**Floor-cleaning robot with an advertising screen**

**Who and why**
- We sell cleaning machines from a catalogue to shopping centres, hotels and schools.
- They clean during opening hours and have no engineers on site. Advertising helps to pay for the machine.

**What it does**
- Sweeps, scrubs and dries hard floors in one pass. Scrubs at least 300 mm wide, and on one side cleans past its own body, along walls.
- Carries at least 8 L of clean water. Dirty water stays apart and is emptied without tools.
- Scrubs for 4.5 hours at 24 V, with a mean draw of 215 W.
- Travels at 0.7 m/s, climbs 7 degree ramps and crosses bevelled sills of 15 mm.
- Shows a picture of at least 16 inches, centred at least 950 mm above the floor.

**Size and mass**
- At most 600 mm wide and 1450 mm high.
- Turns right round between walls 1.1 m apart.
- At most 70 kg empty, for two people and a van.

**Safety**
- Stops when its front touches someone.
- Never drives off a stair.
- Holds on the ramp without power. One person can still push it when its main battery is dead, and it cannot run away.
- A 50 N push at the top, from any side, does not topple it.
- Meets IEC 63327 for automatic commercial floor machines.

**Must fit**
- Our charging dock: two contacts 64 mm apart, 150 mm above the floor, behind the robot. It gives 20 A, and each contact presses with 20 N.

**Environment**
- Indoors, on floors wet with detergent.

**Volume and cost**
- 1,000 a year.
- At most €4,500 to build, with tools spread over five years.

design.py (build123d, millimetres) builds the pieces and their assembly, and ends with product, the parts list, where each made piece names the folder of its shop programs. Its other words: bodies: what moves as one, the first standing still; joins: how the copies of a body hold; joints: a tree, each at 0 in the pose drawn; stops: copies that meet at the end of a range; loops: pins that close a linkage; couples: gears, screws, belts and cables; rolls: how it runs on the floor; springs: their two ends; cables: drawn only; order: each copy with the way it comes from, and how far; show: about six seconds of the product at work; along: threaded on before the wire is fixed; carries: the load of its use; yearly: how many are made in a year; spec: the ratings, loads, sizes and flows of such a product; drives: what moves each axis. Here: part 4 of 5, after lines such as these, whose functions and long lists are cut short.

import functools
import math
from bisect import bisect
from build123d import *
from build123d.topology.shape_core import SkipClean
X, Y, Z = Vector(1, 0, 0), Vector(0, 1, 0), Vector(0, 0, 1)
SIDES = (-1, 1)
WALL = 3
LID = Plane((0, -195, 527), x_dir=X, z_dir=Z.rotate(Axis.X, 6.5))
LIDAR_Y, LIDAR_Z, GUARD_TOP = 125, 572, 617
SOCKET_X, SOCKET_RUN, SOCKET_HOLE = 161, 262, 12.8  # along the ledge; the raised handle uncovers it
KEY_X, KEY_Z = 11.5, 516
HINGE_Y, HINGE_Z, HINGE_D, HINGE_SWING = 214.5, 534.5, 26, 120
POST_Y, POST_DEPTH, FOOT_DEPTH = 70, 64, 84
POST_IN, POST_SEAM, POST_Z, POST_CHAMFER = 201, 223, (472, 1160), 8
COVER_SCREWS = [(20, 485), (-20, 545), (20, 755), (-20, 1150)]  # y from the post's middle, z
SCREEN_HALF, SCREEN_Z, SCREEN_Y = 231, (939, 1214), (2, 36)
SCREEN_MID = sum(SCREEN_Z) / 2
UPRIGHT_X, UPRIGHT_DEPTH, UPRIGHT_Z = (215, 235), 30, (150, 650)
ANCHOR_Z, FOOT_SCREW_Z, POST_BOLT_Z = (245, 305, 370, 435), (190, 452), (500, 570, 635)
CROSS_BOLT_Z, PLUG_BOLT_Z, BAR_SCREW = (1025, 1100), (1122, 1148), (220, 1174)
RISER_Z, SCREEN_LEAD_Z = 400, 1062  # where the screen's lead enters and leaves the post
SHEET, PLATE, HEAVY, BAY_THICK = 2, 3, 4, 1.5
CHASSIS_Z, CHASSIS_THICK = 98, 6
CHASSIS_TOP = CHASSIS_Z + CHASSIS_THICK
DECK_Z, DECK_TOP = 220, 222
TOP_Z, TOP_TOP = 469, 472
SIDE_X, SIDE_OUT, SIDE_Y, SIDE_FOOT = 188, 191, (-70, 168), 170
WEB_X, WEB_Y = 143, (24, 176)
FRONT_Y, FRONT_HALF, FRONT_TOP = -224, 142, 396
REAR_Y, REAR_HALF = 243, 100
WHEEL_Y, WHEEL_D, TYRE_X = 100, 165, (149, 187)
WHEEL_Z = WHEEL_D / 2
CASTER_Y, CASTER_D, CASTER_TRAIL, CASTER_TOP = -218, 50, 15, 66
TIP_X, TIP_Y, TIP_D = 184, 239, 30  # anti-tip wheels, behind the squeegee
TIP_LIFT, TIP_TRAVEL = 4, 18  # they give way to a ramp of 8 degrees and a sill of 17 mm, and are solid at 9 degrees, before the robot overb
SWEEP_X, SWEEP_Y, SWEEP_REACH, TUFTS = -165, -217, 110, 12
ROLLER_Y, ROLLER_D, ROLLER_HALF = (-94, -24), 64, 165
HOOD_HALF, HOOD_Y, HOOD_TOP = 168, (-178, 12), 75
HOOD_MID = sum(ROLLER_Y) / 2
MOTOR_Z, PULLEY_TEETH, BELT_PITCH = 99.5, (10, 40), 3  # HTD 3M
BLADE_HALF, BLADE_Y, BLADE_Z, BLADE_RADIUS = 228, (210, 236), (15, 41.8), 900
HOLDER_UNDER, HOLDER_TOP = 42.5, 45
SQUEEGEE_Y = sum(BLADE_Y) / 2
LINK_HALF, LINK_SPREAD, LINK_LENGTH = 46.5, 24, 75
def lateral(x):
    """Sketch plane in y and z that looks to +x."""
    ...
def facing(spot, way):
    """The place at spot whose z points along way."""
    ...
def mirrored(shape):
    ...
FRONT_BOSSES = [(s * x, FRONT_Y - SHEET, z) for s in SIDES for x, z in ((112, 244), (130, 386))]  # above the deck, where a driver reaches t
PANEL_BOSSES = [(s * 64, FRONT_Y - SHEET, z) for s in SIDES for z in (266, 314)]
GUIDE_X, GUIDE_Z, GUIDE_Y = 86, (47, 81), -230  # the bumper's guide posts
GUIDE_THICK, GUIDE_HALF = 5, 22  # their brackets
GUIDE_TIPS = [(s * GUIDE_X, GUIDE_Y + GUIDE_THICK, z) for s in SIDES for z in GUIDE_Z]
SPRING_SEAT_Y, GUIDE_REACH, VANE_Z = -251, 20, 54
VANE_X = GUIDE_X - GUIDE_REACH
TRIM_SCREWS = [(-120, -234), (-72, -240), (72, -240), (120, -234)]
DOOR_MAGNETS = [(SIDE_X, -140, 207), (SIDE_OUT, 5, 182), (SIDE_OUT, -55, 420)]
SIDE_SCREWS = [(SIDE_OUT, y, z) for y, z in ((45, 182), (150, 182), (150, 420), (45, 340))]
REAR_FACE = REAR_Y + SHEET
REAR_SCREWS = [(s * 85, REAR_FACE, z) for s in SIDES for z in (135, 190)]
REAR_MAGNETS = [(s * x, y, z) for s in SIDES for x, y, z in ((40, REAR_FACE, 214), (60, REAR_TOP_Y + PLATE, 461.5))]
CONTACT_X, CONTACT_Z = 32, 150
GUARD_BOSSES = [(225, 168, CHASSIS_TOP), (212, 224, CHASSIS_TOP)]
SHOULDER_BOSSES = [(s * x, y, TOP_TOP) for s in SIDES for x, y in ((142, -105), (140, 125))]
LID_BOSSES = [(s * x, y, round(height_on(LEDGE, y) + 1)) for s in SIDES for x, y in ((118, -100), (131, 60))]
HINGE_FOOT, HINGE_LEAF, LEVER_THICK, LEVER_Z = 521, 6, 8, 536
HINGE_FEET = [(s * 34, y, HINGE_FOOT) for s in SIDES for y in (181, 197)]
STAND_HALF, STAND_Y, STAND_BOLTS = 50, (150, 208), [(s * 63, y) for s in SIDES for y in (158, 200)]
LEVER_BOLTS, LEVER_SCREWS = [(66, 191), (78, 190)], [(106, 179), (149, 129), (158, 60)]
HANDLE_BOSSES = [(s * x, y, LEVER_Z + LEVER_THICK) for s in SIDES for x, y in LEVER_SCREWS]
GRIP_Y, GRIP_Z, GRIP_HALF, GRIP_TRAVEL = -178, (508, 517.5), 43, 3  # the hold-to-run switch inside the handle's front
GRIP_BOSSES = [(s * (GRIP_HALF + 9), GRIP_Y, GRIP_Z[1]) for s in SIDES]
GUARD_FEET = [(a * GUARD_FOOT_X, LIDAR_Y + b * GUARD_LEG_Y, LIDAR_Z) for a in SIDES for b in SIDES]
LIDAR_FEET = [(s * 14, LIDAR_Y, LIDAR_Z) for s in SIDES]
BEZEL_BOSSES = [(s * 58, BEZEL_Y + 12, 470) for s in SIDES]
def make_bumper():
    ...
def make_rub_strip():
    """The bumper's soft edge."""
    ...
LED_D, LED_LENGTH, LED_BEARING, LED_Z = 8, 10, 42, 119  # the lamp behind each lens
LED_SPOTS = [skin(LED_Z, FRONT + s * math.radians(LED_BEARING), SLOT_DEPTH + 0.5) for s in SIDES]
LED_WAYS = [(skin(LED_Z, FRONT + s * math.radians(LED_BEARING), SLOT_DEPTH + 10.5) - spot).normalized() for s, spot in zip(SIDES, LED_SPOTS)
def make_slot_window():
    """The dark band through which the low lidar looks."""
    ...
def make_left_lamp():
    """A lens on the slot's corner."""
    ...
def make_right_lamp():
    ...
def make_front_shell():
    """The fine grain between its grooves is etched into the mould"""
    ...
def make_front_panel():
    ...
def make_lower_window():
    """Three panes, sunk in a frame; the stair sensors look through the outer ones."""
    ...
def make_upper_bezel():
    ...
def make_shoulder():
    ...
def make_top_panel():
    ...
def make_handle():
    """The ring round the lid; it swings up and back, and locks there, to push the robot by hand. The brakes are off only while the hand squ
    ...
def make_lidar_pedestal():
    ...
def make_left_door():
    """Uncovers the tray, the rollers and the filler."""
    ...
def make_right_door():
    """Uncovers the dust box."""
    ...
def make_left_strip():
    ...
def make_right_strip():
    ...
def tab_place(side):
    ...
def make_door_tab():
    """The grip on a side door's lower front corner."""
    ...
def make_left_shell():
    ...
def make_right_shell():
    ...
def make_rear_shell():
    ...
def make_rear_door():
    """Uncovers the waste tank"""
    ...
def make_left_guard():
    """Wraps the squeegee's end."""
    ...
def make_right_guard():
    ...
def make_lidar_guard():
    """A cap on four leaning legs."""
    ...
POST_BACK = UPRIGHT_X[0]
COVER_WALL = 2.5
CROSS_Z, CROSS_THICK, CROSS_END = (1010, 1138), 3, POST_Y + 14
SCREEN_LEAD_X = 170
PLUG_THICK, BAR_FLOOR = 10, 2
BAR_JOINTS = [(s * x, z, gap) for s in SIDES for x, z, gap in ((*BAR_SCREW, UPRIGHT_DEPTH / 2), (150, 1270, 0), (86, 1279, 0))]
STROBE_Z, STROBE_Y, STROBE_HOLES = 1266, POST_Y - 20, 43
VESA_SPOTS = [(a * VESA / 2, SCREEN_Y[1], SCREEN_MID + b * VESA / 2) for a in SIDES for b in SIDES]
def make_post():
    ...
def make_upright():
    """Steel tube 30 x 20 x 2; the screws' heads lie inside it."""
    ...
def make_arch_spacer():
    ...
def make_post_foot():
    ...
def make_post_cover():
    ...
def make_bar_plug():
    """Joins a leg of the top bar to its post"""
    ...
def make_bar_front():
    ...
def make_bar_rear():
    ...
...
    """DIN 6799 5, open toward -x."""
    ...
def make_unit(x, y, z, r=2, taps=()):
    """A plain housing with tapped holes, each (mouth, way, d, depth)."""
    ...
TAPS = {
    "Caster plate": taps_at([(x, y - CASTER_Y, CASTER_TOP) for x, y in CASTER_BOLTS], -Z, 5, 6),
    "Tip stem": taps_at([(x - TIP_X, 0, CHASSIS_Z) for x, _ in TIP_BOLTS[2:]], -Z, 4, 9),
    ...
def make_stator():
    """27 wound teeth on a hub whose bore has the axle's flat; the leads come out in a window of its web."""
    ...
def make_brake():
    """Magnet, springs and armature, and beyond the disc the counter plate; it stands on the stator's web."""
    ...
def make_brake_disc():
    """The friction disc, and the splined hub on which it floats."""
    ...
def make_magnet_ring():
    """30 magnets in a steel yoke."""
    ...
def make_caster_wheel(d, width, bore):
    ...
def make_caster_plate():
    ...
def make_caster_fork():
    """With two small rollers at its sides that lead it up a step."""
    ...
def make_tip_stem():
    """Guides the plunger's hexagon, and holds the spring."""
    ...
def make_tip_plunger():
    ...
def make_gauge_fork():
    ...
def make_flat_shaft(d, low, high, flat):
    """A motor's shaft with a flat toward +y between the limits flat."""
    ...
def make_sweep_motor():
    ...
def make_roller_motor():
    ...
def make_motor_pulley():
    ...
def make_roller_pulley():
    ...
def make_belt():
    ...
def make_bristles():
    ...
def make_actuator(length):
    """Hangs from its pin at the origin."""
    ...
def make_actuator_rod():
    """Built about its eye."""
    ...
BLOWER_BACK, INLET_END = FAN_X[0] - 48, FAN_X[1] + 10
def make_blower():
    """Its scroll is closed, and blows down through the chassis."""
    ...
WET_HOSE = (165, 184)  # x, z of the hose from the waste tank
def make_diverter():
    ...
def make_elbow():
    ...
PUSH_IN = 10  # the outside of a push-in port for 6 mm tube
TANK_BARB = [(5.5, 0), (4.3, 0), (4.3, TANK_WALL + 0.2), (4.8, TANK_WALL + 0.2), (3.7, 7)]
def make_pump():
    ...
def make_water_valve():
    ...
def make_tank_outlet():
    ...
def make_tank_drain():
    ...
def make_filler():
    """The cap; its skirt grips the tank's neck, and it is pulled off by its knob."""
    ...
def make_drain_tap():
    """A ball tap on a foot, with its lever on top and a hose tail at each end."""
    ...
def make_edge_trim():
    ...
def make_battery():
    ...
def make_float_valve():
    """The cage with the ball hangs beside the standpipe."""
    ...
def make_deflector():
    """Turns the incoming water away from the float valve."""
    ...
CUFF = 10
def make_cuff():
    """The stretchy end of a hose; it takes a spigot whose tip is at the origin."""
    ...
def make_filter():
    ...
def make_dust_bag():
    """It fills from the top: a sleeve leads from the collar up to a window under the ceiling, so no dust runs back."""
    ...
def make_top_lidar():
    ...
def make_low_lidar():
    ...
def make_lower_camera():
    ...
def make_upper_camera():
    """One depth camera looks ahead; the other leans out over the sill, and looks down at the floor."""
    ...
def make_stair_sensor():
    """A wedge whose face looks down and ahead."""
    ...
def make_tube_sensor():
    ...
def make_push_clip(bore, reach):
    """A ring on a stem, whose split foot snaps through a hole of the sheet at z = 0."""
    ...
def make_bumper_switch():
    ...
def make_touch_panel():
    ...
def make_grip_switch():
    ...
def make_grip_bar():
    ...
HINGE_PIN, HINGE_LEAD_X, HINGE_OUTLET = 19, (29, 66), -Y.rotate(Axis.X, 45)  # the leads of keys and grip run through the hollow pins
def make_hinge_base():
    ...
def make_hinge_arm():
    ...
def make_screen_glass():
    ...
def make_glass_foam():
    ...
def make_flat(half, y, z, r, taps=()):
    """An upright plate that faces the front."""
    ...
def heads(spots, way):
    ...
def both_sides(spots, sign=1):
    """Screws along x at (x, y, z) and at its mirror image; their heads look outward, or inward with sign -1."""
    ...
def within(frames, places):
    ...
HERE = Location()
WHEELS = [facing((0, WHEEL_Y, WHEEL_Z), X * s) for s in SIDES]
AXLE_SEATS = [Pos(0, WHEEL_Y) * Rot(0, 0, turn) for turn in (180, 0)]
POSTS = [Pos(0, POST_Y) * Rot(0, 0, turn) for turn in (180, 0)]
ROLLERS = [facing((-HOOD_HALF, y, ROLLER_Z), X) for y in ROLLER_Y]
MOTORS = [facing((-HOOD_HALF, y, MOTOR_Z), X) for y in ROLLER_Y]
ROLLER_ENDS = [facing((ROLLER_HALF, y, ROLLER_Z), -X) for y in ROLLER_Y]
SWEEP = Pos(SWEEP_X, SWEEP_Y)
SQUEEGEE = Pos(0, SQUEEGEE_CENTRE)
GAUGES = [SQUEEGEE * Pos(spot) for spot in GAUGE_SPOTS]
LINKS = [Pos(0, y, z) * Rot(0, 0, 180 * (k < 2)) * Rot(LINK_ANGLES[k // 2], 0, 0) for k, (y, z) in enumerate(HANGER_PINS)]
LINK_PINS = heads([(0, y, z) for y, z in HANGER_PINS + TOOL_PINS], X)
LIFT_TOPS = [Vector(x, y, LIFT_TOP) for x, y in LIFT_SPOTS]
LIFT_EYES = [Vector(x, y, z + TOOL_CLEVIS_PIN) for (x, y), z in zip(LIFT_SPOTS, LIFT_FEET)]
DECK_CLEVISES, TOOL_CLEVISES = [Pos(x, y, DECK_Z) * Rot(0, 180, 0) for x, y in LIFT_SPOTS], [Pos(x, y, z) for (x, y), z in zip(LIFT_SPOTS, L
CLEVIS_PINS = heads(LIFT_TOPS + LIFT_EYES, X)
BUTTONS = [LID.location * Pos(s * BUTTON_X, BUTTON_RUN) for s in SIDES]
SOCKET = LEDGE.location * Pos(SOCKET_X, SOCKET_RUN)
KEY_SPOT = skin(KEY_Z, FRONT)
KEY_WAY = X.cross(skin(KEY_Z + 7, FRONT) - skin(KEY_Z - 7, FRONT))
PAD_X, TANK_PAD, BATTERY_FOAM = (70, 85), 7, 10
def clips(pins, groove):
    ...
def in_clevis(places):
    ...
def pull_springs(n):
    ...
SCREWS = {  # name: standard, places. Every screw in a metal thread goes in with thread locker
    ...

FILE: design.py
    "Sweep bracket screw": ("ISO7380 M4x6", heads(on(SWEEP_BOLTS, CHASSIS_Z - SHEET), -Z)),
    "Bumper bracket screw": ("ISO7380 M4x10", heads(on(GUIDE_BOLTS, CHASSIS_Z - GUIDE_THICK), -Z)),
    "Switch screw": ("ISO7380 M3x10", heads([(s * VANE_X, GUIDE_Y + GUIDE_THICK, SWITCH_BOLT_Z) for s in SIDES], Y)),
    "Bumper screw": ("TAPPING 4.2x13", heads([Vector(tip) + Y for tip in GUIDE_TIPS], Y)),
    "Slot window screw": ("ISO7380 M4x8", heads(on(TRIM_SCREWS, CHASSIS_TOP + 2.5), Z)),
    "Wheel screw": ("ISO7380 M3x10", within(WHEELS, heads(on(DRUM_BOLTS, LID_Z), -Z))),
    "Brake screw": ("ISO7380 M4x12", within(WHEELS, heads(on(BRAKE_BOLTS, STATOR_WEB[0]), -Z))),
    "Disc screw": ("ISO7380 M4x10", within(WHEELS, heads(on(DISC_BOLTS, DOME_Z[1]), Z))),
    "Axle bolt": ("ISO4762 M6x35", heads(on(AXLE_BOLTS, CAP_Z), -Z)),
    "Hanger screw": ("ISO7380 M5x10", heads(on(HANGER_BOLTS, CHASSIS_TOP), Z)),
    "Head bracket screw": ("ISO7380 M4x8", heads([Vector(spot) + Y * SHEET for spot in HEAD_BOLTS], Y)),
    "Head clevis screw": ("ISO7380 M4x8", in_clevis(TOOL_CLEVISES[:1])),
    "Deck clevis screw": ("ISO7380 M4x6", heads(on(DECK_CLEVIS_BOLTS, DECK_TOP), Z)),
    "Channel plug": ("ISO4026 M8x8", both_sides([(HOOD_HALF, HOOD_MID, DRIP_Z)])),
    "Drive plate screw": ("ISO7380 M4x12", heads([(-PLATE_OUT, y, z) for y, z in HOOD_PORTS], -X)),
    "Housing screw": ("ISO7380 M3x8", within(ROLLERS, heads(on(HUB_BOLTS, -PLATE), -Z))),
    "Roller motor screw": ("ISO7380 M3x8", heads([(-PLATE_OUT, y, z) for y, z in MOTOR_BOLTS], -X)),
    "Pulley set screw": ("ISO4026 M3x4", within(ROLLERS, [facing((0, SPINDLE_FLAT[0] + 4, -5.7), Y)])),
    "Belt cover screw": ("ISO7380 M4x30", heads([(-CAP_OUT, y, z) for y, z in COVER_BOLTS], -X)),
    "Idler cap screw": ("ISO7380 M4x40", heads([(CAP_OUT, y, z) for y, z in HOOD_PORTS], X)),
    "Holder screw": ("TAPPING 4.2x13", heads(on(HOLDER_BOLTS, HOLDER_TOP + SHEET), Z)),
    "Gauge screw": ("ISO7380 M3x6", heads([(x, y + SQUEEGEE_CENTRE, HOLDER_TOP) for x, y in GAUGE_BOLTS], Z)),
    "Web foot screw": ("ISO7380 M5x10", heads(on(WEB_BOLTS, CHASSIS_Z), -Z)),
    "Battery stop screw": ("ISO7380 M5x8", heads(on(STOP_BOLTS, CHASSIS_TOP + SHEET), Z)),
    "Rear foot screw": ("ISO7380 M5x8", heads(on(REAR_FEET, CHASSIS_TOP + SHEET), Z)),
    "Deck screw": ("ISO7380 M5x8", heads(on(WEB_BOLTS + REAR_TABS, DECK_TOP), Z)),
    "Rail screw": ("ISO7380 M3x5", heads(RAIL_SPOTS, -Z)),
    "Contact screw": ("ISO7380 M4x12", heads(CONTACT_BOLTS, -Y)),
    "Carrier screw": ("ISO7380 M4x10", heads([Vector(spot) + Y * CARRIER_THICK for spot in CARRIER_BOLTS], Y)),
    "Stair sensor screw": ("ISO7380 M3x6", heads(STAIR_BOLTS, Y)),
    "Level sensor screw": ("ISO7380 M3x8", both_sides([(SIDE_OUT, y, z) for _, y, z in LEVEL_BOLTS])),
    "Tube sensor screw": ("ISO7380 M3x6", heads(on([TUBE_SENSOR], DECK_TOP), Z)),
    "Front foot screw": ("ISO7380 M5x10", heads(on(FRONT_FEET, CHASSIS_Z), -Z)),
    "Front frame screw": ("ISO7380 M5x8", heads([(s * FRONT_BOLT_X, FRONT_Y - SHEET, FLANGE_BOLT_Z) for s in SIDES], -Y)),
    "Lower camera screw": ("ISO7380 M3x8", heads(CAMERA_BOLTS, Y)),
    "Front panel screw": ("TAPPING 3.5x13", heads([Vector(tip) + Y * SHEET for tip in PANEL_BOSSES], Y)),
    "Front shell screw": ("TAPPING 4.2x13", heads([Vector(tip) + Y * SHEET for tip in FRONT_BOSSES], Y)),
    "Board screw": ("ISO7380 M3x6", heads([(x, BOARD_Y + BOARD_THICK, z) for x, z in STANDOFFS], Y)),
    "Bay cover screw": ("ISO7380 M3x5", heads(on(BAY_BOLTS, DECK_TOP + BAY_THICK), Z)),
    "Spacer screw": ("ISO7380 M6x12", both_sides([(SIDE_X, POST_Y, z) for z in ANCHOR_Z], -1)),
    "Frame side screw": ("ISO7380 M5x8", both_sides([(SIDE_OUT, y, z) for y, z in SIDE_BOLTS + BULKHEAD_BOLTS])),
    "Top plate screw": ("ISO7380 M5x8", both_sides([(SIDE_OUT, y, z) for y, z in TOP_BOLTS])),
    "Computer screw": ("ISO7380 M4x8", heads(on(COMPUTER_BOLTS, TOP_Z), -Z)),
    "Release battery screw": ("ISO7380 M4x8", heads(on(RELEASE_BOLTS, TOP_Z), -Z)),
    "Speaker screw": ("ISO7380 M3x8", heads(on(SPEAKER_BOLTS, TOP_Z), -Z)),
    "Upper camera screw": ("TAPPING 2.9x9.5", heads([Vector(tip) + Y * 2 for tip in BEZEL_BOSSES], Y)),
    "Top lidar screw": ("ISO7380 M3x8", heads([Vector(spot) - Z * 2.2 for spot in LIDAR_FEET], -Z)),
    "Lidar guard screw": ("TAPPING 2.9x19", heads([Vector(spot) + Z * SHEET for spot in GUARD_FEET], Z)),
    "Handle screw": ("TAPPING 4.2x16", heads(on(HANDLE_BOSSES, LEVER_Z), -Z)),
    "Grip screw": ("TAPPING 2.9x9.5", heads(on(GRIP_BOSSES, GRIP_Z[1] - 2), -Z)),
    "Lever screw": ("ISO7380 M5x12", heads([(s * x, y, LEVER_Z - HINGE_LEAF) for s in SIDES for x, y in LEVER_BOLTS], -Z)),
    "Hinge screw": ("ISO7380 M5x10", heads(on(HINGE_FEET, HINGE_FOOT - HEAVY), -Z)),
    "Stand screw": ("ISO7380 M5x10", heads(on(STAND_BOLTS, TOP_Z), -Z)),
    "Top panel screw": ("TAPPING 4.2x16", heads([Vector(tip) - Z * 5 for tip in LID_BOSSES], -Z)),
    "Shoulder screw": ("TAPPING 4.2x13", heads(on(SHOULDER_BOSSES, TOP_Z), -Z)),
    "Rear shell screw": ("ISO7380 M4x8", heads([Vector(tip) + Y * WALL for tip in REAR_SCREWS], Y)),
    "Side shell screw": ("ISO7380 M4x8", both_sides([(x + WALL, y, z) for x, y, z in SIDE_SCREWS])),
    "Guard screw": ("TAPPING 4.2x16", heads([(s * x, y, CHASSIS_Z) for s in SIDES for x, y, _ in GUARD_BOSSES], -Z)),
    "Anchor bolt": ("ISO7380 M6x12", both_sides([(POST_BACK + 2, POST_Y, z) for z in ANCHOR_Z])),
    "Post screw": ("ISO7380 M5x10", both_sides([(POST_BACK + 2, POST_Y, z) for z in POST_BOLT_Z])),
    "Plug screw": ("ISO7380 M4x16", both_sides([(POST_BACK + PLUG_THICK, POST_Y, z) for z in PLUG_BOLT_Z])),
    "Cross plate screw": ("ISO7380 M5x10", both_sides([(POST_IN - CROSS_THICK, POST_Y, z) for z in CROSS_BOLT_Z], -1)),
    "Post cover screw": ("TAPPING 2.9x22", within(POSTS, heads([(POST_IN, y, z) for y, z in COVER_SCREWS], -X))),
    "Post foot screw": ("TAPPING 4.2x9.5", both_sides([(UPRIGHT_X[1] + COVER_WALL, POST_Y, z) for z in FOOT_SCREW_Z])),
    "Leg screw": ("TAPPING 3.5x45", heads([(x, POST_Y + gap + BAR_FLOOR, z) for x, z, gap in BAR_JOINTS if gap], Y)),
    "Top bar screw": ("TAPPING 3.5x13", heads([(x, POST_Y + BAR_FLOOR, z) for x, z, gap in BAR_JOINTS if not gap], Y)),
    "Strobe screw": ("TAPPING 2.2x6.5", heads([(s * STROBE_HOLES, STROBE_Y + BOARD_THICK, STROBE_Z) for s in SIDES], Y)),
    "Screen screw": ("ISO7380 M4x8", heads([Vector(spot) + Y * CROSS_THICK for spot in VESA_SPOTS], Y)),
    "Display screw": ("ISO7380 M4x8", heads([Vector(spot) + Y * WALL for spot in DISPLAY_BOLTS], Y)),
    "Player screw": ("ISO7380 M3x8", heads([Vector(spot) + Y * WALL for spot in PLAYER_BOLTS], Y)),
}

NUTS = {  # name: thread, the sheet that they are pressed into, places
    "Web nut": (5, "Deck web", [place for k in (0, 2) for place in heads(on(WEB_BOLTS[k:k + 2], CHASSIS_TOP + SHEET), Z) + heads(on(WEB_BOLTS[k:k + 2], DECK_Z - SHEET), -Z)]),
    "Deck nut": (5, "Deck", both_sides([(SIDE_X - SHEET, y, z) for y, z in SIDE_BOLTS], -1) + heads([(s * FRONT_BOLT_X, FRONT_Y + SHEET, FLANGE_BOLT_Z) for s in SIDES], Y)),
    "Clevis nut": (4, "Deck clevis", in_clevis(DECK_CLEVISES)),
    "Bay nut": (3, "Deck", heads(on(BAY_BOLTS, DECK_Z), -Z)),
    "Foot nut": (5, "Front frame", heads(on(FRONT_FEET, CHASSIS_TOP + SHEET), Z)),
    "Hanger nut": (5, "Link hanger", heads(on(HANGER_BOLTS, CHASSIS_Z - SHEET), -Z)),
    "Belt cover nut": (4, "Drive plate", heads([(-HOOD_HALF, y, z) for y, z in COVER_BOLTS], X)),
    "Rear tab nut": (5, "Rear plate", heads(on(REAR_TABS, DECK_Z - SHEET), -Z)),
    "Rear shell nut": (4, "Rear plate", heads([(x, REAR_Y, z) for x, _, z in REAR_SCREWS + CARRIER_BOLTS], -Y)),
    "Bulkhead nut": (5, "Bulkhead", both_sides([(SIDE_X - SHEET, y, z) for y, z in BULKHEAD_BOLTS], -1)),
    "Side shell nut": (4, "Frame side", both_sides([(SIDE_X, y, z) for _, y, z in SIDE_SCREWS], -1)),
    "Top plate nut": (5, "Top plate", both_sides([(SIDE_X - PLATE, y, z) for y, z in TOP_BOLTS], -1)),
    "Stand nut": (5, "Hinge stand", heads(on(STAND_BOLTS, TOP_TOP + HEAVY), Z)),
}
SPIGOTS = [((*HOOD_SPIGOT, HOOD_TOP + 20), Z), ((0, SQUEEGEE_Y, HOLDER_TOP + 22), Z), ((*DUST_PORTS[0], SEAL_FOOT), -Z), ((*WASTE_PORTS[0], SEAL_FOOT), -Z),
           ((WASTE_PORTS[1][0] + 32, WASTE_PORTS[1][1], WET_HOSE[1] - 3), X), ((WET_HOSE[0], AIR_Y + 50, WET_HOSE[1] - 2), Y)]
HOSE_ENDS = [Vector(tip) + way * CUFF for tip, way in SPIGOTS]

AT = {  # the other pieces that have several copies
    **{name: places for name, (_, _, places) in NUTS.items()},
    "Hose cuff": [facing(tip, way) for tip, way in SPIGOTS],
    "Standoff": heads([(x, FRONT_Y - SHEET, z) for x, z in STANDOFFS], Y),
    "Chassis grommet": heads(on(LEAD_HOLES + [(DRIP_X, HOOD_MID)], CHASSIS_TOP), Z),
    "Riser grommet": [facing((SIDE_X, POST_Y, RISER_Z), -X), facing((POST_BACK, POST_Y, RISER_Z), -X)],
    "Insert": heads(VESA_SPOTS, Y),
    "Bumper washer": heads(GUIDE_TIPS, Y),
    "Bumper spring": heads([(x, SPRING_SEAT_Y, z) for x, _, z in GUIDE_TIPS], Y),
    "Brush spring": pull_springs(0),
    "Squeegee spring": pull_springs(1),
    "Axle dowel": heads(on(AXLE_DOWELS, CHASSIS_TOP), -Z),
    "Hose clip": heads([(HOSE_X, y, DECK_Z) for y in HOSE_CLIP_Y], -Z),
    "Lead clip": [Pos(s * WEB_X, y, LEADS_Z) * Rot(0, s * 90, 0) for s in SIDES for y in LEAD_CLIP_Y],
    "Lamp LED": [facing(spot, way) for spot, way in zip(LED_SPOTS, LED_WAYS)],
    "Link bush": within(LINKS, [facing((s * LINK_HALF, y, 0), X * s) for y in (0, LINK_LENGTH) for s in SIDES]),
    "Link clip": clips(LINK_PINS, LINK_GROOVES[0][0]),
    "Clevis clip": clips(CLEVIS_PINS, CLEVIS_GROOVES[0][0]),
    "Roller bearing": within(ROLLERS, [HERE, Pos(0, 0, 7)]) + within(ROLLER_ENDS, [Pos(0, 0, SLEEVE_LENGTH)]),
    "Tuft": [SWEEP * turn * facing(TUFT_ROOT, TUFT_WAY) for turn in TUFT_TURNS],
    "Door magnet": both_sides(DOOR_MAGNETS) + heads(REAR_MAGNETS, Y),
    "Arch spacer": both_sides([(SIDE_OUT, POST_Y, z) for z in ANCHOR_Z]),
    "Port seal": [Pos(x, y) for x, y in DUST_PORTS + WASTE_PORTS],
    "Motor driver": heads([(x, BOARD_Y, z) for x, z in DRIVER_SPOTS], Y),
    "Tank pad": [Pos(s * x, TANK_MID, z) for x, z in zip(PAD_X, (DECK_TOP, TOP_Z - TANK_PAD)) for s in SIDES],
}


def fit(piece, places):
    return [place * piece for place in places]


def screws(name):
    standard, places = SCREWS[name]
    return fit(make_screw(standard), places)


def nuts(name):
    d, _, places = NUTS[name]
    return fit(make_clinch_nut(d), places)


if __name__ == "__main__":
    assembly = Compound(children=[
        HERE * make_chassis(),  # Chassis-1
        HERE * make_deck(),  # Deck-1
        HERE * make_front_frame(),  # Front frame-1
        HERE * make_top_plate(),  # Top plate-1
        HERE * make_bulkhead(),  # Bulkhead-1
        HERE * make_rear_plate(),  # Rear plate-1
        HERE * make_contact_carrier(),  # Contact carrier-1
        HERE * make_hinge_stand(),  # Hinge stand-1
        *fit(make_battery_stop(), BATTERY_STOPS),  # Battery stop
        HERE * make_bay_cover(),  # Bay cover-1
        HERE * make_caster_bracket(),  # Caster bracket-1
        HERE * make_sweep_bracket(),  # Sweep bracket-1
        HERE * make_link_hanger(),  # Link hanger-1

        *fit(make_deck_web(), [Pos(0, sum(WEB_Y) / 2) * Rot(0, 0, turn) for turn in (180, 0)]),  # Deck web
        *fit(make_frame_side(), [Pos(x, 0) for x in (-SIDE_OUT, SIDE_X)]),  # Frame side
        *fit(make_tub_rail(), RAILS),  # Tub rail
        *fit(make_bumper_bracket(), [Pos(s * GUIDE_X, 0) for s in SIDES]),  # Bumper bracket
        *fit(make_ring(3, 4.2, 0, STANDOFF), AT["Standoff"]),  # Standoff
        *nuts("Web nut"),  # Web nut
        *nuts("Deck nut"),  # Deck nut
        *nuts("Clevis nut"),  # Clevis nut
        *nuts("Bay nut"),  # Bay nut
        *nuts("Foot nut"),  # Foot nut
        *nuts("Hanger nut"),  # Hanger nut
        *nuts("Belt cover nut"),  # Belt cover nut
        *nuts("Rear tab nut"),  # Rear tab nut
        *nuts("Rear shell nut"),  # Rear shell nut
        *nuts("Bulkhead nut"),  # Bulkhead nut
        *nuts("Side shell nut"),  # Side shell nut
        *nuts("Top plate nut"),  # Top plate nut
        *nuts("Stand nut"),  # Stand nut
        *fit(make_edge_trim(), [Pos(x, y) for x, y in HARNESS_SLOTS]),  # Edge trim
        *fit(make_grommet(16, CHASSIS_THICK), AT["Chassis grommet"]),  # Chassis grommet
        *fit(make_grommet(14, PLATE), AT["Riser grommet"]),  # Riser grommet
        facing((0, FRONT_Y, CAMERA_LEAD_Z), Y) * make_grommet(10, SHEET),  # Camera grommet-1
        Pos(*EXHAUST, CHASSIS_TOP) * make_grommet(EXHAUST_D + 3, CHASSIS_THICK),  # Exhaust grommet-1
        *fit(make_push_clip(PORT_D + 0.4, DECK_Z - HOSE_Z), AT["Hose clip"]),  # Hose clip
        *fit(make_push_clip(12, LEADS_X - WEB_X), AT["Lead clip"]),  # Lead clip
        facing((POST_IN - CROSS_THICK, POST_Y, SCREEN_LEAD_Z), -X) * make_grommet(14, POST_BACK - POST_IN + CROSS_THICK),  # Post grommet-1
        facing((SCREEN_LEAD_X, SCREEN_Y[1] + CROSS_THICK, SCREEN_LEAD_Z), Y) * make_grommet(14, CROSS_THICK + WALL),  # Screen grommet-1
        HERE * make_bumper(),  # Bumper-1
        HERE * make_rub_strip(),  # Rub strip-1
        HERE * make_slot_window(),  # Slot window-1
        HERE * make_left_lamp(),  # Left lamp-1
        HERE * make_right_lamp(),  # Right lamp-1
        *fit(make_revolved([(0, 0.3), (LED_D / 2 - 0.04, 0.3), (LED_D / 2 - 0.04, 3), (5, 3), (5, LED_LENGTH), (0, LED_LENGTH)]), AT["Lamp LED"]),  # Lamp LED
        *fit(make_bumper_spring(), AT["Bumper spring"]),  # Bumper spring
        *fit(make_ring(5.3, 10, 0, 1), AT["Bumper washer"]),  # Bumper washer
        *fit(make_bumper_switch(), [Pos(s * VANE_X, 0) for s in SIDES]),  # Bumper switch
        HERE * make_front_shell(),  # Front shell-1
        HERE * make_front_panel(),  # Front panel-1
        HERE * make_lower_window(),  # Lower window-1
        HERE * make_shoulder(),  # Shoulder-1
        HERE * make_upper_bezel(),  # Upper bezel-1
        HERE * make_top_panel(),  # Top panel-1
        HERE * make_handle(),  # Handle-1
        HERE * make_lidar_pedestal(),  # Lidar pedestal-1
        HERE * make_left_door(),  # Left door-1
        HERE * make_right_door(),  # Right door-1
        HERE * make_left_strip(),  # Left strip-1
        HERE * make_right_strip(),  # Right strip-1
        *fit(make_door_tab(), [tab_place(s) for s in SIDES]),  # Door tab
        HERE * make_left_shell(),  # Left shell-1
        HERE * make_right_shell(),  # Right shell-1
        HERE * make_rear_shell(),  # Rear shell-1
        HERE * make_rear_door(),  # Rear door-1
        HERE * make_left_guard(),  # Left guard-1
        HERE * make_right_guard(),  # Right guard-1
        Pos(0, LIDAR_Y) * make_lidar_guard(),  # Lidar guard-1
        *fit(make_ring(0, 10, 0, 3), AT["Door magnet"]),  # Door magnet
        *fit(make_handle_lever(), [Pos(0, 0, LEVER_Z + LEVER_THICK / 2) * Rot(0, turn, 0) for turn in (180, 0)]),  # Handle lever
        HERE * make_hinge_base(),  # Left hinge base-1
        HERE * make_hinge_arm(),  # Left hinge arm-1
        HERE * mirrored(make_hinge_base()),  # Right hinge base-1
        HERE * mirrored(make_hinge_arm()),  # Right hinge arm-1
        *fit(make_unit((-10, 10), (-7, 7), (0, 0.8), 3), heads([KEY_SPOT + X * s * KEY_X for s in SIDES], KEY_WAY)),  # Key
        HERE * make_grip_switch(),  # Grip switch-1
        HERE * make_grip_bar(),  # Grip bar-1
        HERE * make_unit(RELEASE_X, RELEASE_Y, (TOP_TOP, TOP_TOP + RELEASE_HIGH), 4, TAPS["Release battery"]),  # Release battery-1
        LID.location * make_touch_panel(),  # Touch panel-1
        BUTTONS[0] * make_revolved([(0, -38), (10, -38), (10, -14), (11, -14), (11, 1), (13.5, 1), (13.5, 3), (15, 3), (15, 10, 4), (0, 11)]),  # Stop button-1
        BUTTONS[0] * make_ring(22.3, 46, 0, 1),  # Stop collar-1
        BUTTONS[1] * make_revolved([(0, -25), (11, -25), (11, 0), (12.5, 0), (12, 1.5), (9, 1.5), (9, 0.8), (0, 0.8)]),  # Power button-1
        *fit(make_ring(22, 28, -WALL - 4, -WALL), BUTTONS),  # Button nut
        SOCKET * make_revolved([(0, -16), (6, -16), (6, 0), (9, 0), (9, 3.5, 1), (0, 3.5)]),  # Release socket-1
        SOCKET * make_ring(12, 17, -WALL - 3, -WALL),  # Socket nut-1
        HERE * make_top_lidar(),  # Top lidar-1
        HERE * make_low_lidar(),  # Low lidar-1
        HERE * make_upper_camera(),  # Upper camera-1
        HERE * make_lower_camera(),  # Lower camera-1
        *fit(make_unit((-7, 7), (-9, 9), (-12, 0), 2, TAPS["Drop sensor"]), [Pos(x, y, CHASSIS_Z) for x, y in DROP_SPOTS]),  # Drop sensor
        *fit(make_stair_sensor(), [Pos(s * STAIR_X, 0) for s in SIDES]),  # Stair sensor
        Pos(SIDE_X, LEVEL_Y, LEVEL_Z) * make_unit((LEVEL_FACE - SIDE_X, 0), (-15, 15), (-8, 8), 1, TAPS["Level sensor"]),  # Level sensor-1
        Pos(-SIDE_X, LEVEL_Y, LEVEL_Z) * Rot(0, 0, 180) * make_unit((LEVEL_FACE - SIDE_X, 0), (-15, 15), (-8, 8), 1, TAPS["Tank switch"]),  # Tank switch-1
        Pos(*TUBE_SENSOR) * make_tube_sensor(),  # Tube sensor-1
        *fit(make_unit((-22, 22), (-10, 10), (0, 20), 5, TAPS["Speaker"]), [Pos(x, y, TOP_TOP) for x, y in SPEAKER_SPOTS]),  # Speaker
        HERE * make_unit((-75, 75), (COMPUTER_Y - 55, COMPUTER_Y + 55), (TOP_TOP, TOP_TOP + 38), 6, TAPS["Computer"]),  # Computer-1
        *fit(make_motor_driver(), AT["Motor driver"]),  # Motor driver
        facing((CONTROLLER_SPOT[0], BOARD_Y, CONTROLLER_SPOT[1]), Y) * make_controller(),  # Controller-1
        facing((POWER_SPOT[0], BOARD_Y, POWER_SPOT[1]), Y) * make_power_board(),  # Power board-1
        HERE * make_battery(),  # Battery-1
        *fit(make_unit((-10, 10), (-70, 70), (0, PAD)), [Pos(s * PAD_X[0], sum(BATTERY_Y) / 2, CHASSIS_TOP) for s in SIDES]),  # Battery pad
        *fit(make_unit((-10, 10), (-70, 70), (-BATTERY_FOAM, 0)), [Pos(s * PAD_X[0], sum(BATTERY_Y) / 2, DECK_Z) for s in SIDES]),  # Battery foam
        *fit(make_unit((-20, 20), (REAR_FACE + CARRIER_THICK, REAR_FACE + 18), (CONTACT_Z - 11.5, CONTACT_Z + 11.5), 2, TAPS["Charging contact"]), [Pos(s * CONTACT_X, 0) for s in SIDES]),  # Charging contact
        *fit(make_axle(), WHEELS),  # Axle
        *fit(make_wheel_drum(), WHEELS),  # Wheel drum
        *fit(make_wheel_cover(), WHEELS),  # Wheel cover
        *fit(make_tyre(), WHEELS),  # Tyre
        *fit(make_stator(), WHEELS),  # Stator
        *fit(make_magnet_ring(), WHEELS),  # Magnet ring
        *fit(make_brake(), WHEELS),  # Brake
        *fit(make_brake_disc(), WHEELS),  # Brake disc
        *fit(make_ring(17, 22.8, 0, 10), within(WHEELS, [Pos(0, 0, INNER_BEARING_Z)])),  # Cover bearing inner
        *fit(make_ring(23.3, 35, 0, 10), within(WHEELS, [Pos(0, 0, INNER_BEARING_Z)])),  # Cover bearing outer
        *fit(make_ring(15, 20.4, 0, 9), within(WHEELS, [Pos(0, 0, OUTER_BEARING_Z)])),  # Drum bearing inner
        *fit(make_ring(20.9, 32, 0, 9), within(WHEELS, [Pos(0, 0, OUTER_BEARING_Z)])),  # Drum bearing outer
        *fit(make_ring(AXLE_D, 28, LID_Z + 0.5, LID_Z + 5.5), WHEELS),  # Lip seal
        *fit(make_ring(52, 64, 152.5, 154.5), WHEELS),  # Encoder ring
        *fit(make_unit((-7, 7), (-33, -WINDOW_R), (155.5, STATOR_WEB[0]), 1), WHEELS),  # Encoder head
        *fit(make_axle_block(), AXLE_SEATS),  # Axle block
        *fit(make_axle_cap(), AXLE_SEATS),  # Axle cap
        *fit(make_dowel(*DOWEL), AT["Axle dowel"]),  # Axle dowel
        Pos(0, CASTER_Y) * make_caster_plate(),  # Caster plate-1
        Pos(0, CASTER_Y) * make_caster_fork(),  # Caster fork-1
        facing((0, CASTER_Y + CASTER_TRAIL, CASTER_D / 2), X) * make_caster_wheel(CASTER_D, 36, 8.1),  # Caster wheel-1
        *fit(make_tip_stem(), [Pos(x, y) for x, y in TIP_SPOTS]),  # Tip stem
        *fit(make_tip_plunger(), [Pos(x, y) for x, y in TIP_SPOTS]),  # Tip plunger
        *fit(make_caster_wheel(TIP_D, 14, 5.1), heads([(x, y, TIP_D / 2 + TIP_LIFT) for x, y in TIP_SPOTS], X)),  # Tip wheel
        SWEEP * make_sweep_motor(),  # Sweep motor-1
        SWEEP * make_flat_shaft(6, 34, SWEEP_PLATE_Z + 14, (34, 48)),  # Sweep shaft-1
        SWEEP * make_sweep_coupling(),  # Sweep coupling-1
        SWEEP * make_sweep_hub(),  # Sweep hub-1
        SWEEP * Pos(0, 0, SWEEP_Z - 3) * make_ring(0, 10, 0, 3),  # Sweep magnet-1
        *fit(make_ring(0, TUFT_D + 0.1, 0, (TUFT_TIP - TUFT_ROOT).length), AT["Tuft"]),  # Tuft
        HERE * make_brush_hood(),  # Brush hood-1
        HERE * make_drive_plate(),  # Drive plate-1
        HERE * make_belt_cover(),  # Belt cover-1
        HERE * make_idler_cap(),  # Idler cap-1
        HERE * make_head_bracket(),  # Head bracket-1
        HERE * make_tray(),  # Tray-1
        HERE * make_front_skirt(),  # Front skirt-1
        HERE * make_rear_skirt(),  # Rear skirt-1
        Pos(*HOOD_SPIGOT, HOOD_TOP) * make_revolved([(10, -3), (11.95, -3), (11.95, 0), (17, 0), (17, 2), (12.5, 2), (12.5, 20), (10, 20)]),  # Hood spigot-1
        Pos(DRIP_X, HOOD_MID, HOOD_TOP) * make_revolved([(1.5, -5), (2.5, -5), (2.5, 0), (PUSH_IN / 2, 0), (PUSH_IN / 2, 13), (1.5, 13)]),  # Water nipple-1
        *fit(make_roller_motor(), MOTORS),  # Roller motor
        *fit(make_flat_shaft(5, -20.5, 40, (-20.5, -4)), MOTORS),  # Motor shaft
        *fit(make_motor_pulley(), MOTORS),  # Motor pulley
        *fit(make_belt(), ROLLERS),  # Belt
        *fit(make_roller_pulley(), ROLLERS),  # Roller pulley
        *fit(make_roller_spindle(), ROLLERS),  # Roller spindle
        *fit(make_spindle_housing(), ROLLERS),  # Spindle housing
        *fit(make_ring(8, 12.5, 0, 7), AT["Roller bearing"]),  # Roller bearing inner
        *fit(make_ring(13, 22, 0, 7), AT["Roller bearing"]),  # Roller bearing outer
        *fit(make_roller_core(), within(ROLLERS, [Pos(0, 0, HOOD_HALF)])),  # Roller core
        *fit(make_bristles(), within(ROLLERS, [Pos(0, 0, HOOD_HALF)])),  # Bristles
        *fit(make_drive_plug(), within(ROLLERS, [Pos(0, 0, HOOD_HALF + DRIVE_PLUG_X)])),  # Drive plug
        *fit(make_idler_plug(), ROLLER_ENDS),  # Idler plug
        *fit(make_revolved([(0, 0), (3.2, 0), (4, 0.8), (4, 25.2), (3.2, 26), (0, 26)]), within(ROLLER_ENDS, [Pos(0, 0, -12)])),  # Idler pin
        *fit(make_seal(*SPINDLE_SEAL), within(ROLLERS, [Pos(0, 0, HOUSING_LENGTH - SPINDLE_SEAL[2])])),  # Spindle seal
        *fit(make_seal(*IDLER_SEAL), within(ROLLER_ENDS, [Pos(0, 0, 0.5)])),  # Idler seal
        *fit(make_ring(8.04, IDLER_SEAL[0], 0, SLEEVE_LENGTH), ROLLER_ENDS),  # Idler sleeve
        *fit(make_lift_link(), LINKS),  # Lift link
        *fit(make_revolved([(3.03, -3), (4.01, -3), (4.01, 0), (6, 0), (6, 1), (3.03, 1)]), AT["Link bush"]),  # Link bush
        *fit(make_link_pin(), LINK_PINS),  # Link pin
        *fit(make_clip(), AT["Link clip"]),  # Link clip
        *fit(make_brush_spring(), AT["Brush spring"]),  # Brush spring
        *fit(make_squeegee_spring(), AT["Squeegee spring"]),  # Squeegee spring
        *fit(make_deck_clevis(), DECK_CLEVISES),  # Deck clevis
        *fit(make_tool_clevis(), TOOL_CLEVISES),  # Tool clevis
        *fit(make_clevis_pin(), CLEVIS_PINS),  # Clevis pin
        *fit(make_clip(), AT["Clevis clip"]),  # Clevis clip
        Pos(LIFT_TOPS[0]) * make_actuator(68),  # Brush actuator-1
        Pos(LIFT_EYES[0]) * make_actuator_rod(),  # Brush rod-1
        Pos(LIFT_TOPS[1]) * make_actuator(108),  # Squeegee actuator-1
        Pos(LIFT_EYES[1]) * make_actuator_rod(),  # Squeegee rod-1
        HERE * make_squeegee_bracket(),  # Squeegee bracket-1
        SQUEEGEE * make_squeegee_holder(),  # Squeegee holder-1
        SQUEEGEE * make_front_blade(),  # Front blade-1
        SQUEEGEE * make_rear_blade(),  # Rear blade-1
        *fit(make_end_block(), [SQUEEGEE * Rot(0, 0, s * (BLADE_HALF_ANGLE - 0.3)) * Pos(0, BLADE_RADIUS) * lateral(-END_THICK / 2).location for s in SIDES]),  # End block
        *fit(make_gauge_fork(), GAUGES),  # Gauge fork
        *fit(make_caster_wheel(GAUGE_D, 8, 4.1), within(GAUGES, [facing((0, 0, GAUGE_Z), X)])),  # Gauge wheel
        HERE * make_blower(),  # Blower-1
        HERE * make_diverter(),  # Diverter-1
        facing((FAN_X[1] + 0.5, AIR_Y, AIR_Z), X) * make_ring(INLET_D - 1, INLET_D + 6, 0, DIVERTER_X[0] - FAN_X[1] - 1),  # Blower sleeve-1
        HERE * make_pump(),  # Pump-1
        HERE * make_water_valve(),  # Water valve-1
        HERE * make_clean_tank(),  # Clean tank-1
        HERE * make_waste_tank(),  # Waste tank-1
        HERE * make_waste_lid(),  # Waste lid-1
        HERE * make_waste_gasket(),  # Waste gasket-1
        HERE * make_float_valve(),  # Float valve-1
        HERE * make_deflector(),  # Deflector-1
        HERE * make_dust_box(),  # Dust box-1
        HERE * make_dust_lid(),  # Dust lid-1
        HERE * make_dust_gasket(),  # Dust gasket-1
        HERE * make_dust_bag(),  # Dust bag-1
        HERE * make_filter(),  # Filter-1
        Pos(*WASTE_PORTS[1]) * make_elbow(),  # Elbow-1
        Pos(-TANK_FOOT_X, TANK_MID, TANK_FOOT_Z) * make_tank_outlet(),  # Tank outlet-1
        Pos(TANK_FOOT_X, TANK_MID, TANK_FOOT_Z) * make_tank_drain(),  # Tank drain-1
        HERE * make_drain_tap(),  # Drain tap-1
        facing(FILLER, FILLER_WAY) * make_filler(),  # Filler-1
        facing(VENT_SPOT, -Z) * make_revolved([(0, -3), (5.5, -3), *TANK_BARB, (2, 7), (2, -2), (0, -2)]),  # Tank vent-1
        *fit(make_cuff(), AT["Hose cuff"]),  # Hose cuff
        *fit(make_port_seal(), AT["Port seal"]),  # Port seal
        *fit(make_unit((-10, 10), (-60, 60), (0, TANK_PAD)), AT["Tank pad"]),  # Tank pad
        *fit(make_arch_spacer(), AT["Arch spacer"]),  # Arch spacer
        *fit(make_upright(), POSTS),  # Upright
        *fit(make_post(), POSTS),  # Post
        *fit(make_post_cover(), POSTS),  # Post cover
        *fit(make_post_foot(), POSTS),  # Post foot
        *fit(make_bar_plug(), POSTS),  # Bar plug
        HERE * make_bar_front(),  # Bar front-1
        HERE * make_bar_rear(),  # Bar rear-1
        HERE * make_pod_lens(),  # Pod lens-1
        HERE * make_cross_plate(),  # Cross plate-1
        HERE * make_screen_housing(),  # Screen housing-1
        facing((0, STROBE_Y + BOARD_THICK, STROBE_Z), -Y) * make_strobe_board(),  # Strobe board-1
        *fit(make_ring(4, 5, -6, 0), AT["Insert"]),  # Insert
        HERE * make_screen_glass(),  # Screen glass-1
        HERE * make_glass_foam(),  # Glass foam-1
        HERE * make_flat((-215, 215), (SCREEN_Y[0] + GLASS, DISPLAY_BACK), (SCREEN_MID - 127.5, SCREEN_MID + 127.5), 1, TAPS["Display"]),  # Display-1
        HERE * make_flat(PLAYER_X, (SCREEN_Y[1] - WALL - 14, SCREEN_Y[1] - WALL), (SCREEN_MID - 40, SCREEN_MID + 40), 3, TAPS["Media player"]),  # Media player-1
        Pos(ANTENNA) * make_flat((-22, 22), (0, 1), (-6, 6), 1),  # Antenna-1
        *screws("Low lidar screw"),  # Low lidar screw
        *screws("Drop sensor screw"),  # Drop sensor screw
        *screws("Valve screw"),  # Valve screw
        *screws("Unit screw"),  # Unit screw
        *screws("Tap screw"),  # Tap screw
        *screws("Tip screw"),  # Tip screw
        *screws("Caster screw"),  # Caster screw
        *screws("Caster bracket screw"),  # Caster bracket screw
        *screws("Sweep motor screw"),  # Sweep motor screw
        *screws("Coupling set screw"),  # Coupling set screw
        *screws("Sweep bracket screw"),  # Sweep bracket screw
        *screws("Bumper bracket screw"),  # Bumper bracket screw
        *screws("Switch screw"),  # Switch screw
        *screws("Bumper screw"),  # Bumper screw
        *screws("Slot window screw"),  # Slot window screw
        *screws("Wheel screw"),  # Wheel screw
        *screws("Axle bolt"),  # Axle bolt
        *screws("Hanger screw"),  # Hanger screw
        *screws("Head bracket screw"),  # Head bracket screw
        *screws("Head clevis screw"),  # Head clevis screw
        *screws("Deck clevis screw"),  # Deck clevis screw
        *screws("Channel plug"),  # Channel plug
        *screws("Drive plate screw"),  # Drive plate screw
        *screws("Housing screw"),  # Housing screw
        *screws("Roller motor screw"),  # Roller motor screw
        *screws("Pulley set screw"),  # Pulley set screw
        *screws("Belt cover screw"),  # Belt cover screw
        *screws("Idler cap screw"),  # Idler cap screw
        *screws("Holder screw"),  # Holder screw
        *screws("Gauge screw"),  # Gauge screw
        *screws("Web foot screw"),  # Web foot screw
        *screws("Battery stop screw"),  # Battery stop screw
        *screws("Rear foot screw"),  # Rear foot screw
        *screws("Deck screw"),  # Deck screw
        *screws("Rail screw"),  # Rail screw
        *screws("Contact screw"),  # Contact screw
        *screws("Front foot screw"),  # Front foot screw
        *screws("Front frame screw"),  # Front frame screw
        *screws("Lower camera screw"),  # Lower camera screw
        *screws("Front panel screw"),  # Front panel screw
        *screws("Front shell screw"),  # Front shell screw
        *screws("Board screw"),  # Board screw
        *screws("Bay cover screw"),  # Bay cover screw
        *screws("Spacer screw"),  # Spacer screw
        *screws("Frame side screw"),  # Frame side screw
        *screws("Top plate screw"),  # Top plate screw
        *screws("Computer screw"),  # Computer screw
        *screws("Release battery screw"),  # Release battery screw
        *screws("Speaker screw"),  # Speaker screw
        *screws("Upper camera screw"),  # Upper camera screw
        *screws("Top lidar screw"),  # Top lidar screw
        *screws("Lidar guard screw"),  # Lidar guard screw
        *screws("Handle screw"),  # Handle screw
        *screws("Grip screw"),  # Grip screw
        *screws("Lever screw"),  # Lever screw
        *screws("Hinge screw"),  # Hinge screw
        *screws("Stand screw"),  # Stand screw
        *screws("Top panel screw"),  # Top panel screw
        *screws("Shoulder screw"),  # Shoulder screw
        *screws("Rear shell screw"),  # Rear shell screw
        *screws("Side shell screw"),  # Side shell screw
        *screws("Guard screw"),  # Guard screw
        *screws("Anchor bolt"),  # Anchor bolt
        *screws("Post screw"),  # Post screw
        *screws("Plug screw"),  # Plug screw
        *screws("Cross plate screw"),  # Cross plate screw
        *screws("Post cover screw"),  # Post cover screw
        *screws("Post foot screw"),  # Post foot screw
        *screws("Leg screw"),  # Leg screw
        *screws("Top bar screw"),  # Top bar screw
        *screws("Strobe screw"),  # Strobe screw
        *screws("Screen screw"),  # Screen screw
        *screws("Display screw"),  # Display screw
        *screws("Player screw"),  # Player screw
        *screws("Brake screw"),  # Brake screw
        *screws("Disc screw"),  # Disc screw
        *screws("Carrier screw"),  # Carrier screw
        *screws("Stair sensor screw"),  # Stair sensor screw
        *screws("Level sensor screw"),  # Level sensor screw
        *screws("Tube sensor screw"),  # Tube sensor screw
    ])


# ================================================================ cables and hoses

BEND_RATIO = 3.5  # bend radius to diameter
RISE_Y, CROSS_Y, BUS_Y = BAY_Y - 9, BAY_Y - 4, BAY_Y - 13  # the lanes in the bay
LID_LANE_Z = 486


def lead(d, *route, finish="black rubber", radius=None):
    """A cable through the corners of its route, each rounded; a name among them is the body that carries those that follow."""
    body, bodies, spots = "frame", [], []
    for item in route:
        if isinstance(item, str):
            body = item
        else:
            bodies.append(body), spots.append(Vector(item))
    ways = [(b - a).normalized() for a, b in zip(spots, spots[1:])]
    through, radius = [(bodies[0], spots[0], ways[0])], radius or BEND_RATIO * d
    for body, spot, a, b in zip(bodies[1:], spots[1:], ways, ways[1:]):
        half = math.radians(a.get_angle(b)) / 2
        crown = [(body, spot + (b - a).normalized() * radius * (1 / math.cos(half) - 1), (a + b).normalized())] if half > 0.4 else []
        through += [(body, spot - a * radius * math.tan(half), a), *crown, (body, spot + b * radius * math.tan(half), b)]
    through.append((bodies[-1], spots[-1], ways[-1]))
    return {"d": d, "finish": finish, "through": [[body, [round(v, 2) for v in spot], [round(v, 4) for v in way]] for body, spot, way in through]}


def hose(d, *ends, finish="grey plastic"):
    """A wire-wound stretch hose that hangs free between its cuffs, and draws out to twice its closed length; each end is (body, place, direction)."""
    return {"d": d, "finish": finish, "through": [[body, list(Vector(spot)), list(way)] for body, spot, way in ends]}


def out_of(board, sockets, name, lane=RISE_Y):
    """From a board's socket out to a lane."""
    x, z = (a + b for a, b in zip(board, sockets[name]))
    return [(x, BOARD_Y + BOARD_THICK, z), (x, lane, z)]


def power(name, lane=RISE_Y):
    return out_of(POWER_SPOT, POWER_SOCKETS, name, lane)


def control(name, lane=RISE_Y):
    return out_of(CONTROLLER_SPOT, CONTROLLER_SOCKETS, name, lane)


def driver(n, name, lane=RISE_Y):
    return out_of(DRIVER_SPOTS[n], DRIVER_SOCKETS, name, lane)


def beside(route, by):
    """A parallel route, shifted by a vector or along all three axes; it ends on the same face."""
    shift, last = by if isinstance(by, Vector) else (X + Y + Z) * by, (Vector(route[-1]) - Vector(route[-2])).normalized()
    return [item if isinstance(item, str) else Vector(item) + shift for item in route[:-1]] + [Vector(route[-1]) + shift - last * shift.dot(last)]


def pair(d, route, by=0.5):
    """Plus and minus, side by side; a core of 1.5 mm2 is 3 across."""
    return [lead(d, *beside(route, by * s), finish=colour) for s, colour in zip(SIDES, ("red rubber", "black rubber"))]


def mirror_x(route, side):
    return [item if isinstance(item, str) else (side * Vector(item).X, Vector(item).Y, Vector(item).Z) for item in route]

def motor_leads(n, route):
    """The phases and the sensors of a brushless motor, from its driver."""
    phases, sensors = driver(n, "motor"), driver(n, "sensors")
    return [lead(4.5, *phases, (phases[0][0], RISE_Y, 198), *beside(route, -1.2)), lead(3, *sensors, (sensors[0][0], RISE_Y, 204), *beside(route, 1.5), finish="grey rubber")]


def wheel_leads(n, wheel, route):
    """Phases, sensors and brake of a hub motor; each has its place in the axle's bore, and its way out through the slot."""
    leads = []
    for name, d, (u, v), way_out, finish in (("motor", 4.5, (-1.7, 1), [(-1.7, 1, 168), (-1.7, -WINDOW_R, 168)], "black rubber"),
                                             ("sensors", 3, (2.3, 1), [(2.3, 1, 165.2), (2.3, -WINDOW_R, 165.2)], "grey rubber"),
                                             *(("brake", 1.2, (u, 3.4), [(u, 3.4, 169), (u + 1.5, -20, 169), (u + 1.5, -24.7, STATOR_WEB[1])], colour) for u, colour in ((0.3, "red rubber"), (1.5, "black rubber")))):
        start, shift = driver(n, name), (wheel * Pos(u, v, u)).position - wheel.position
        down = [(math.copysign(110, start[0][0]), RISE_Y, 240)] * (abs(start[0][0]) > 115) + [(max(-110, min(start[0][0], 110)), RISE_Y, 198)]
        leads.append(lead(d, *start, *down, *(Vector(spot) + shift for spot in route), *((wheel * Pos(spot)).position for spot in way_out), finish=finish, radius=3 * d))
    return leads


def to_computer(x, route, d=3):
    return lead(d, *route, (x, -105, LID_LANE_Z), (x, COMPUTER_Y - 55, LID_LANE_Z))


def to_release(k):
    x, z = RELEASE_X[0] + 8 + 8 * k, 483 + 3 * k
    return [(100, BUS_Y, 420 + 8 * k), (100, BUS_Y, z), (100, -140, z), (x, -110, z), (x, RELEASE_Y[0], z)]


def under_button(n, depth):
    return [(BUTTONS[n] * Pos(0, 0, -depth - by)).position for by in (20, 0)]


TO_CLIPS = [[(-LEADS_X, -150, LEADS_Z)], [(55, -165, 200), (55, -62, 200), (LEADS_X, -8, LEADS_Z)]]
PAST_WHEEL = [(LEADS_X, 178, LEADS_Z), (150, 180, 150), (152, 204, 132)]
INTO_AXLE = [(152, 204, WHEEL_Z), (72, 204, WHEEL_Z), (72, WHEEL_Y, WHEEL_Z)]
MOTOR_TAILS = [["head", (-116, y, MOTOR_Z + 46), (-116, y, MOTOR_Z + 21)] for y in ROLLER_Y]
THROUGH_HINGE = [(HINGE_LEAD_X[0], 120, 500), (HINGE_LEAD_X[0], 140, HINGE_Z), (HINGE_LEAD_X[0], HINGE_Y, HINGE_Z), "handle", (HINGE_LEAD_X[1], HINGE_Y, HINGE_Z),
                 Vector(HINGE_LEAD_X[1], HINGE_Y, HINGE_Z) + HINGE_OUTLET * (HINGE_D / 2 + 3)]
ROUND_HANDLE = [(82, 192, 524), (104, 182, 526), (142, 148, 529), (158, 80, 526), (156, -50, 520), (135, -135, 516), (92, -175, 514), (55, -191, KEY_Z), (KEY_X, -191, KEY_Z)]
ALONG_LID = [(-94, RISE_Y, 420), (-94, RISE_Y, 490), (-94, 70, 490)]
TO_POWER_BUTTON = [(58, -45, 186), (48, -70, 208), (48, RISE_Y, 208), (48, RISE_Y, 226), (122, RISE_Y, 250), (122, RISE_Y, 420), (94, RISE_Y, 470), (94, RISE_Y, 490), (94, 70, 490), *under_button(1, 25)]
INTO_SCREEN = [(226, POST_Y, SCREEN_LEAD_Z), (SCREEN_LEAD_X, POST_Y, SCREEN_LEAD_Z), (SCREEN_LEAD_X, 24, SCREEN_LEAD_Z), (155, 24, SCREEN_LEAD_Z)]
TO_STROBE = [*(Vector(spot) + (X + Y + Z) * 2.4 for spot in INTO_SCREEN[::-1]), (224, POST_Y + 22, 1105), (222, POST_Y + 22, 1164), (207, POST_Y + 18, 1170), (206, POST_Y, 1222), (152, POST_Y, 1261),
             (118, POST_Y, 1270), (STROBE_SOCKET[0], POST_Y, 1268), (STROBE_SOCKET[0], STROBE_Y + BOARD_THICK, STROBE_Z + STROBE_SOCKET[1])]

# Rails: the battery gives 24 V, 40 A, on leads of 6 mm2; the power button works its remote switch input. It is charged through the two contacts, on a port of its own, and reports charge and current by CAN.
#   Wheels   24 V, a 15 A fuse and a pair of 1.5 mm2 each, behind relays K1 and K2: motor drivers 1 and 4, each to a hub motor (8 A, 16 A peak) with its Hall sensors and encoder, and to its brake (0.8 A to lift, then a third).
#   Cleaning 24 V 15 A, fuse, behind the same relays: on pairs of 1.5 mm2, motor drivers 2 and 3, each to a roller motor (2 A), and the blower (8 A); behind a 5 A fuse the controller's bridges for the
#            side brush and the two lifts (limited to 1 A each, and switched off after half a second there) and, behind a 1 A fuse, its switches for the pump, the water valve and the diverter (0.2 A each).
#   Logic    24 V 5 A, fuse: the controller (5 V and 3.3 V for the bumper switches, the stair, drop, level, tank and tube sensors, keys and handle switch), behind a 1 A fuse the lamps and
#            the drivers' logic through the bus leads, and the computer (5 V by USB for both lidars, both cameras and the touch panel; its amplifier for the speakers).
#   Arch     12 V 3 A, from the power board's converter: media player, display and strobe board.
#   Release  24 V 3 A, fuse, from a battery of its own that the logic rail keeps charged (1 A fuse), or an outside 24 V supply through the socket under the handle: through the grip's contact to both brakes (1.7 A, 20 minutes), by a diode on each wheel's driver.
# K1 and K2 lie in series, and each of the stop button's two break contacts carries the coil of one: either cuts all drives, and the brakes close by their springs (24 N m; 8 degrees ask 8.2).
# The controller closes K1, lets the drivers charge through a resistor, and then closes K2; it reads both back, and starts again only on a key. A CAN bus joins computer, controller, drivers and battery.
# It stops the pump when the waste tank is full or out, or the tube runs dry. It passes 0.2 m/s only on a safety-rated scanner's clear signal; then it slows to 0.2 m/s within half a metre of anything seen, and to 0.4 m/s on a slope.
# With the handle up it neither drives nor lifts the brakes: only the grip does, also with the power off or the stop button down, and they close when the hand lets go.
CABLES = [
    # supply
    *(lead(5, *(Vector(spot) + Z * pin for spot in power("battery")), (x, RISE_Y, 316), (x, RISE_Y, 270), (x + 14, RISE_Y - 1, 240), (x + 14, RISE_Y - 1, 204), (x + 16, -70, 204), (x + 26, -45, 180),
           (x + 26, BATTERY_Y[0] - 12, 180), finish=colour) for x, pin, colour in ((11, -3.6, "red rubber"), (18, 3.6, "black rubber"))),
    *(lead(3.5, *mirror_x([(CONTACT_X, REAR_FACE + CARRIER_THICK, CONTACT_Z), (CONTACT_X, 241.5, CONTACT_Z), (CHARGE_X, 227, CONTACT_Z), (CHARGE_X, BATTERY_Y[1] + 5, CONTACT_Z)], s), finish=colour) for s, colour in zip(SIDES, ("black rubber", "red rubber"))),
    *(core for n, name in enumerate(("wheel 1", "roller 1", "roller 2", "wheel 2")) for core in pair(3, [*power(name, CROSS_Y), *driver(n, "supply", CROSS_Y)[::-1]], (X - Z) * 1.2)),
    lead(4, *power("controller"), (30, RISE_Y, 300), *control("supply")[::-1]),
    lead(3, *power("relays", BUS_Y), *control("relays", BUS_Y)[::-1], finish="grey rubber"),
    *pair(3, [*power("blower"), (42, RISE_Y, 280), (42, RISE_Y, AIR_Z), (42, AIR_Y - 30, AIR_Z)], X * 1.6),
    to_computer(62, [*power("computer"), (98, RISE_Y, 420), (98, RISE_Y, LID_LANE_Z)], 4),
    *(lead(1.4, (58 + by, BATTERY_Y[0] - 12, 186 + by), *beside(TO_POWER_BUTTON, by), finish=colour) for by, colour in ((-0.5, "red rubber"), (0.5, "black rubber"))),
    lead(3.5, *power("stop"), (89, RISE_Y, 420), (89, RISE_Y, 494), (89, 60, 494), *under_button(0, 38)),
    # brake release: charge, the two brakes, the grip
    *pair(1.4, [*power("reserve", BUS_Y), (123, BUS_Y, 385), *to_release(0)]),
    *pair(1.4, [(SOCKET * Pos(0, 0, -16)).position, (SOCKET_X, 52.5, 486), (152, 42, 486), (152, RELEASE_Y[1], 486)], X * 1.2),
    *(core for k, n, x in ((1, 0, -50), (2, 3, 125)) for core in pair(1.4, [*driver(n, "release", BUS_Y), (x, BUS_Y, 304), (106 + 4 * k, BUS_Y, 385), *to_release(k)])),
    *pair(1.4, [(RELEASE_X[0] + 8, RELEASE_Y[1], 490), (RELEASE_X[0] + 8, 60, 490), *THROUGH_HINGE, *ROUND_HANDLE[:-3], (84, GRIP_Y + 3, 510.5), (GRIP_HALF, GRIP_Y + 3, 510.5)], Vector(1.2, -0.7, 0.7)),
    # drives
    *(cable for n, s, wheel, start in zip((0, 3), SIDES, WHEELS, TO_CLIPS) for cable in wheel_leads(n, wheel, start + mirror_x(PAST_WHEEL + INTO_AXLE, s))),
    *motor_leads(1, [(-92, -150, 196), (-92, -112, 190), *MOTOR_TAILS[0]]), *motor_leads(2, [(-26, -150, 190), (-28, -30, 196), (-88, -24, 190), *MOTOR_TAILS[1]]),
    lead(3, *control("side brush"), (-112, RISE_Y, 208), (SWEEP_X, SWEEP_LEAD_Y, 175), (SWEEP_X, SWEEP_LEAD_Y, 82), (SWEEP_X, SWEEP_Y + 15, 82)),
    lead(3, *control("brush lift"), (-92, RISE_Y, 280), (-92, RISE_Y, 210), (0, -150, 210), (0, -100, 185), "brush actuator", (0, HOOD_MID - 14, 185)),
    lead(3, *control("squeegee lift"), (-79, RISE_Y, 300), (-79, RISE_Y, 188), (-154.5, -150, 183.5), (-154.5, 196, 183.5), (-110, SQUEEGEE_Y, 186), "squeegee actuator", (LIFT_SPOTS[1][0] - 14, SQUEEGEE_Y, 186)),
    *pair(1.4, [*control("water"), (-68, RISE_Y, 166), (-135, RISE_Y, 165), (-135, PUMP_AT[1], 160), (-135, PUMP_AT[1], 140)]),
    *pair(1.4, [*control("water", BUS_Y), (-64, BUS_Y, 290), (-64, BUS_Y, 180), (VALVE_AT[0], -200, 160), (VALVE_AT[0], -200, 136), (VALVE_AT[0], VALVE_AT[1] - 9.5, 136)]),
    *pair(1.4, [*control("diverter"), (-49, RISE_Y, 290), (-49, RISE_Y, 180), (150, RISE_Y, 180), (150, AIR_Y - 27, 180)]),
    lead(2.5, *control("blower"), (-45, RISE_Y, 290), (-45, RISE_Y, 190), (0, AIR_Y, AIR_Z), (BLOWER_BACK, AIR_Y, AIR_Z)),
    # signals
    *(lead(2.5, *a, *b[::-1], finish="blue rubber") for a, b in zip([control("bus", BUS_Y)] + [driver(n, "bus", BUS_Y) for n in range(3)], [driver(n, "bus", BUS_Y) for n in range(4)])),
    to_computer(-62, [*control("computer"), (-78, RISE_Y, LID_LANE_Z)]),
    lead(2.5, *control("battery", BUS_Y), (-20, BUS_Y, 300), (-20, BUS_Y, 204), (24, -150, 198), (24, -60, 198), (33, -40, 174), (33, BATTERY_Y[0] - 12, 174), finish="blue rubber"),
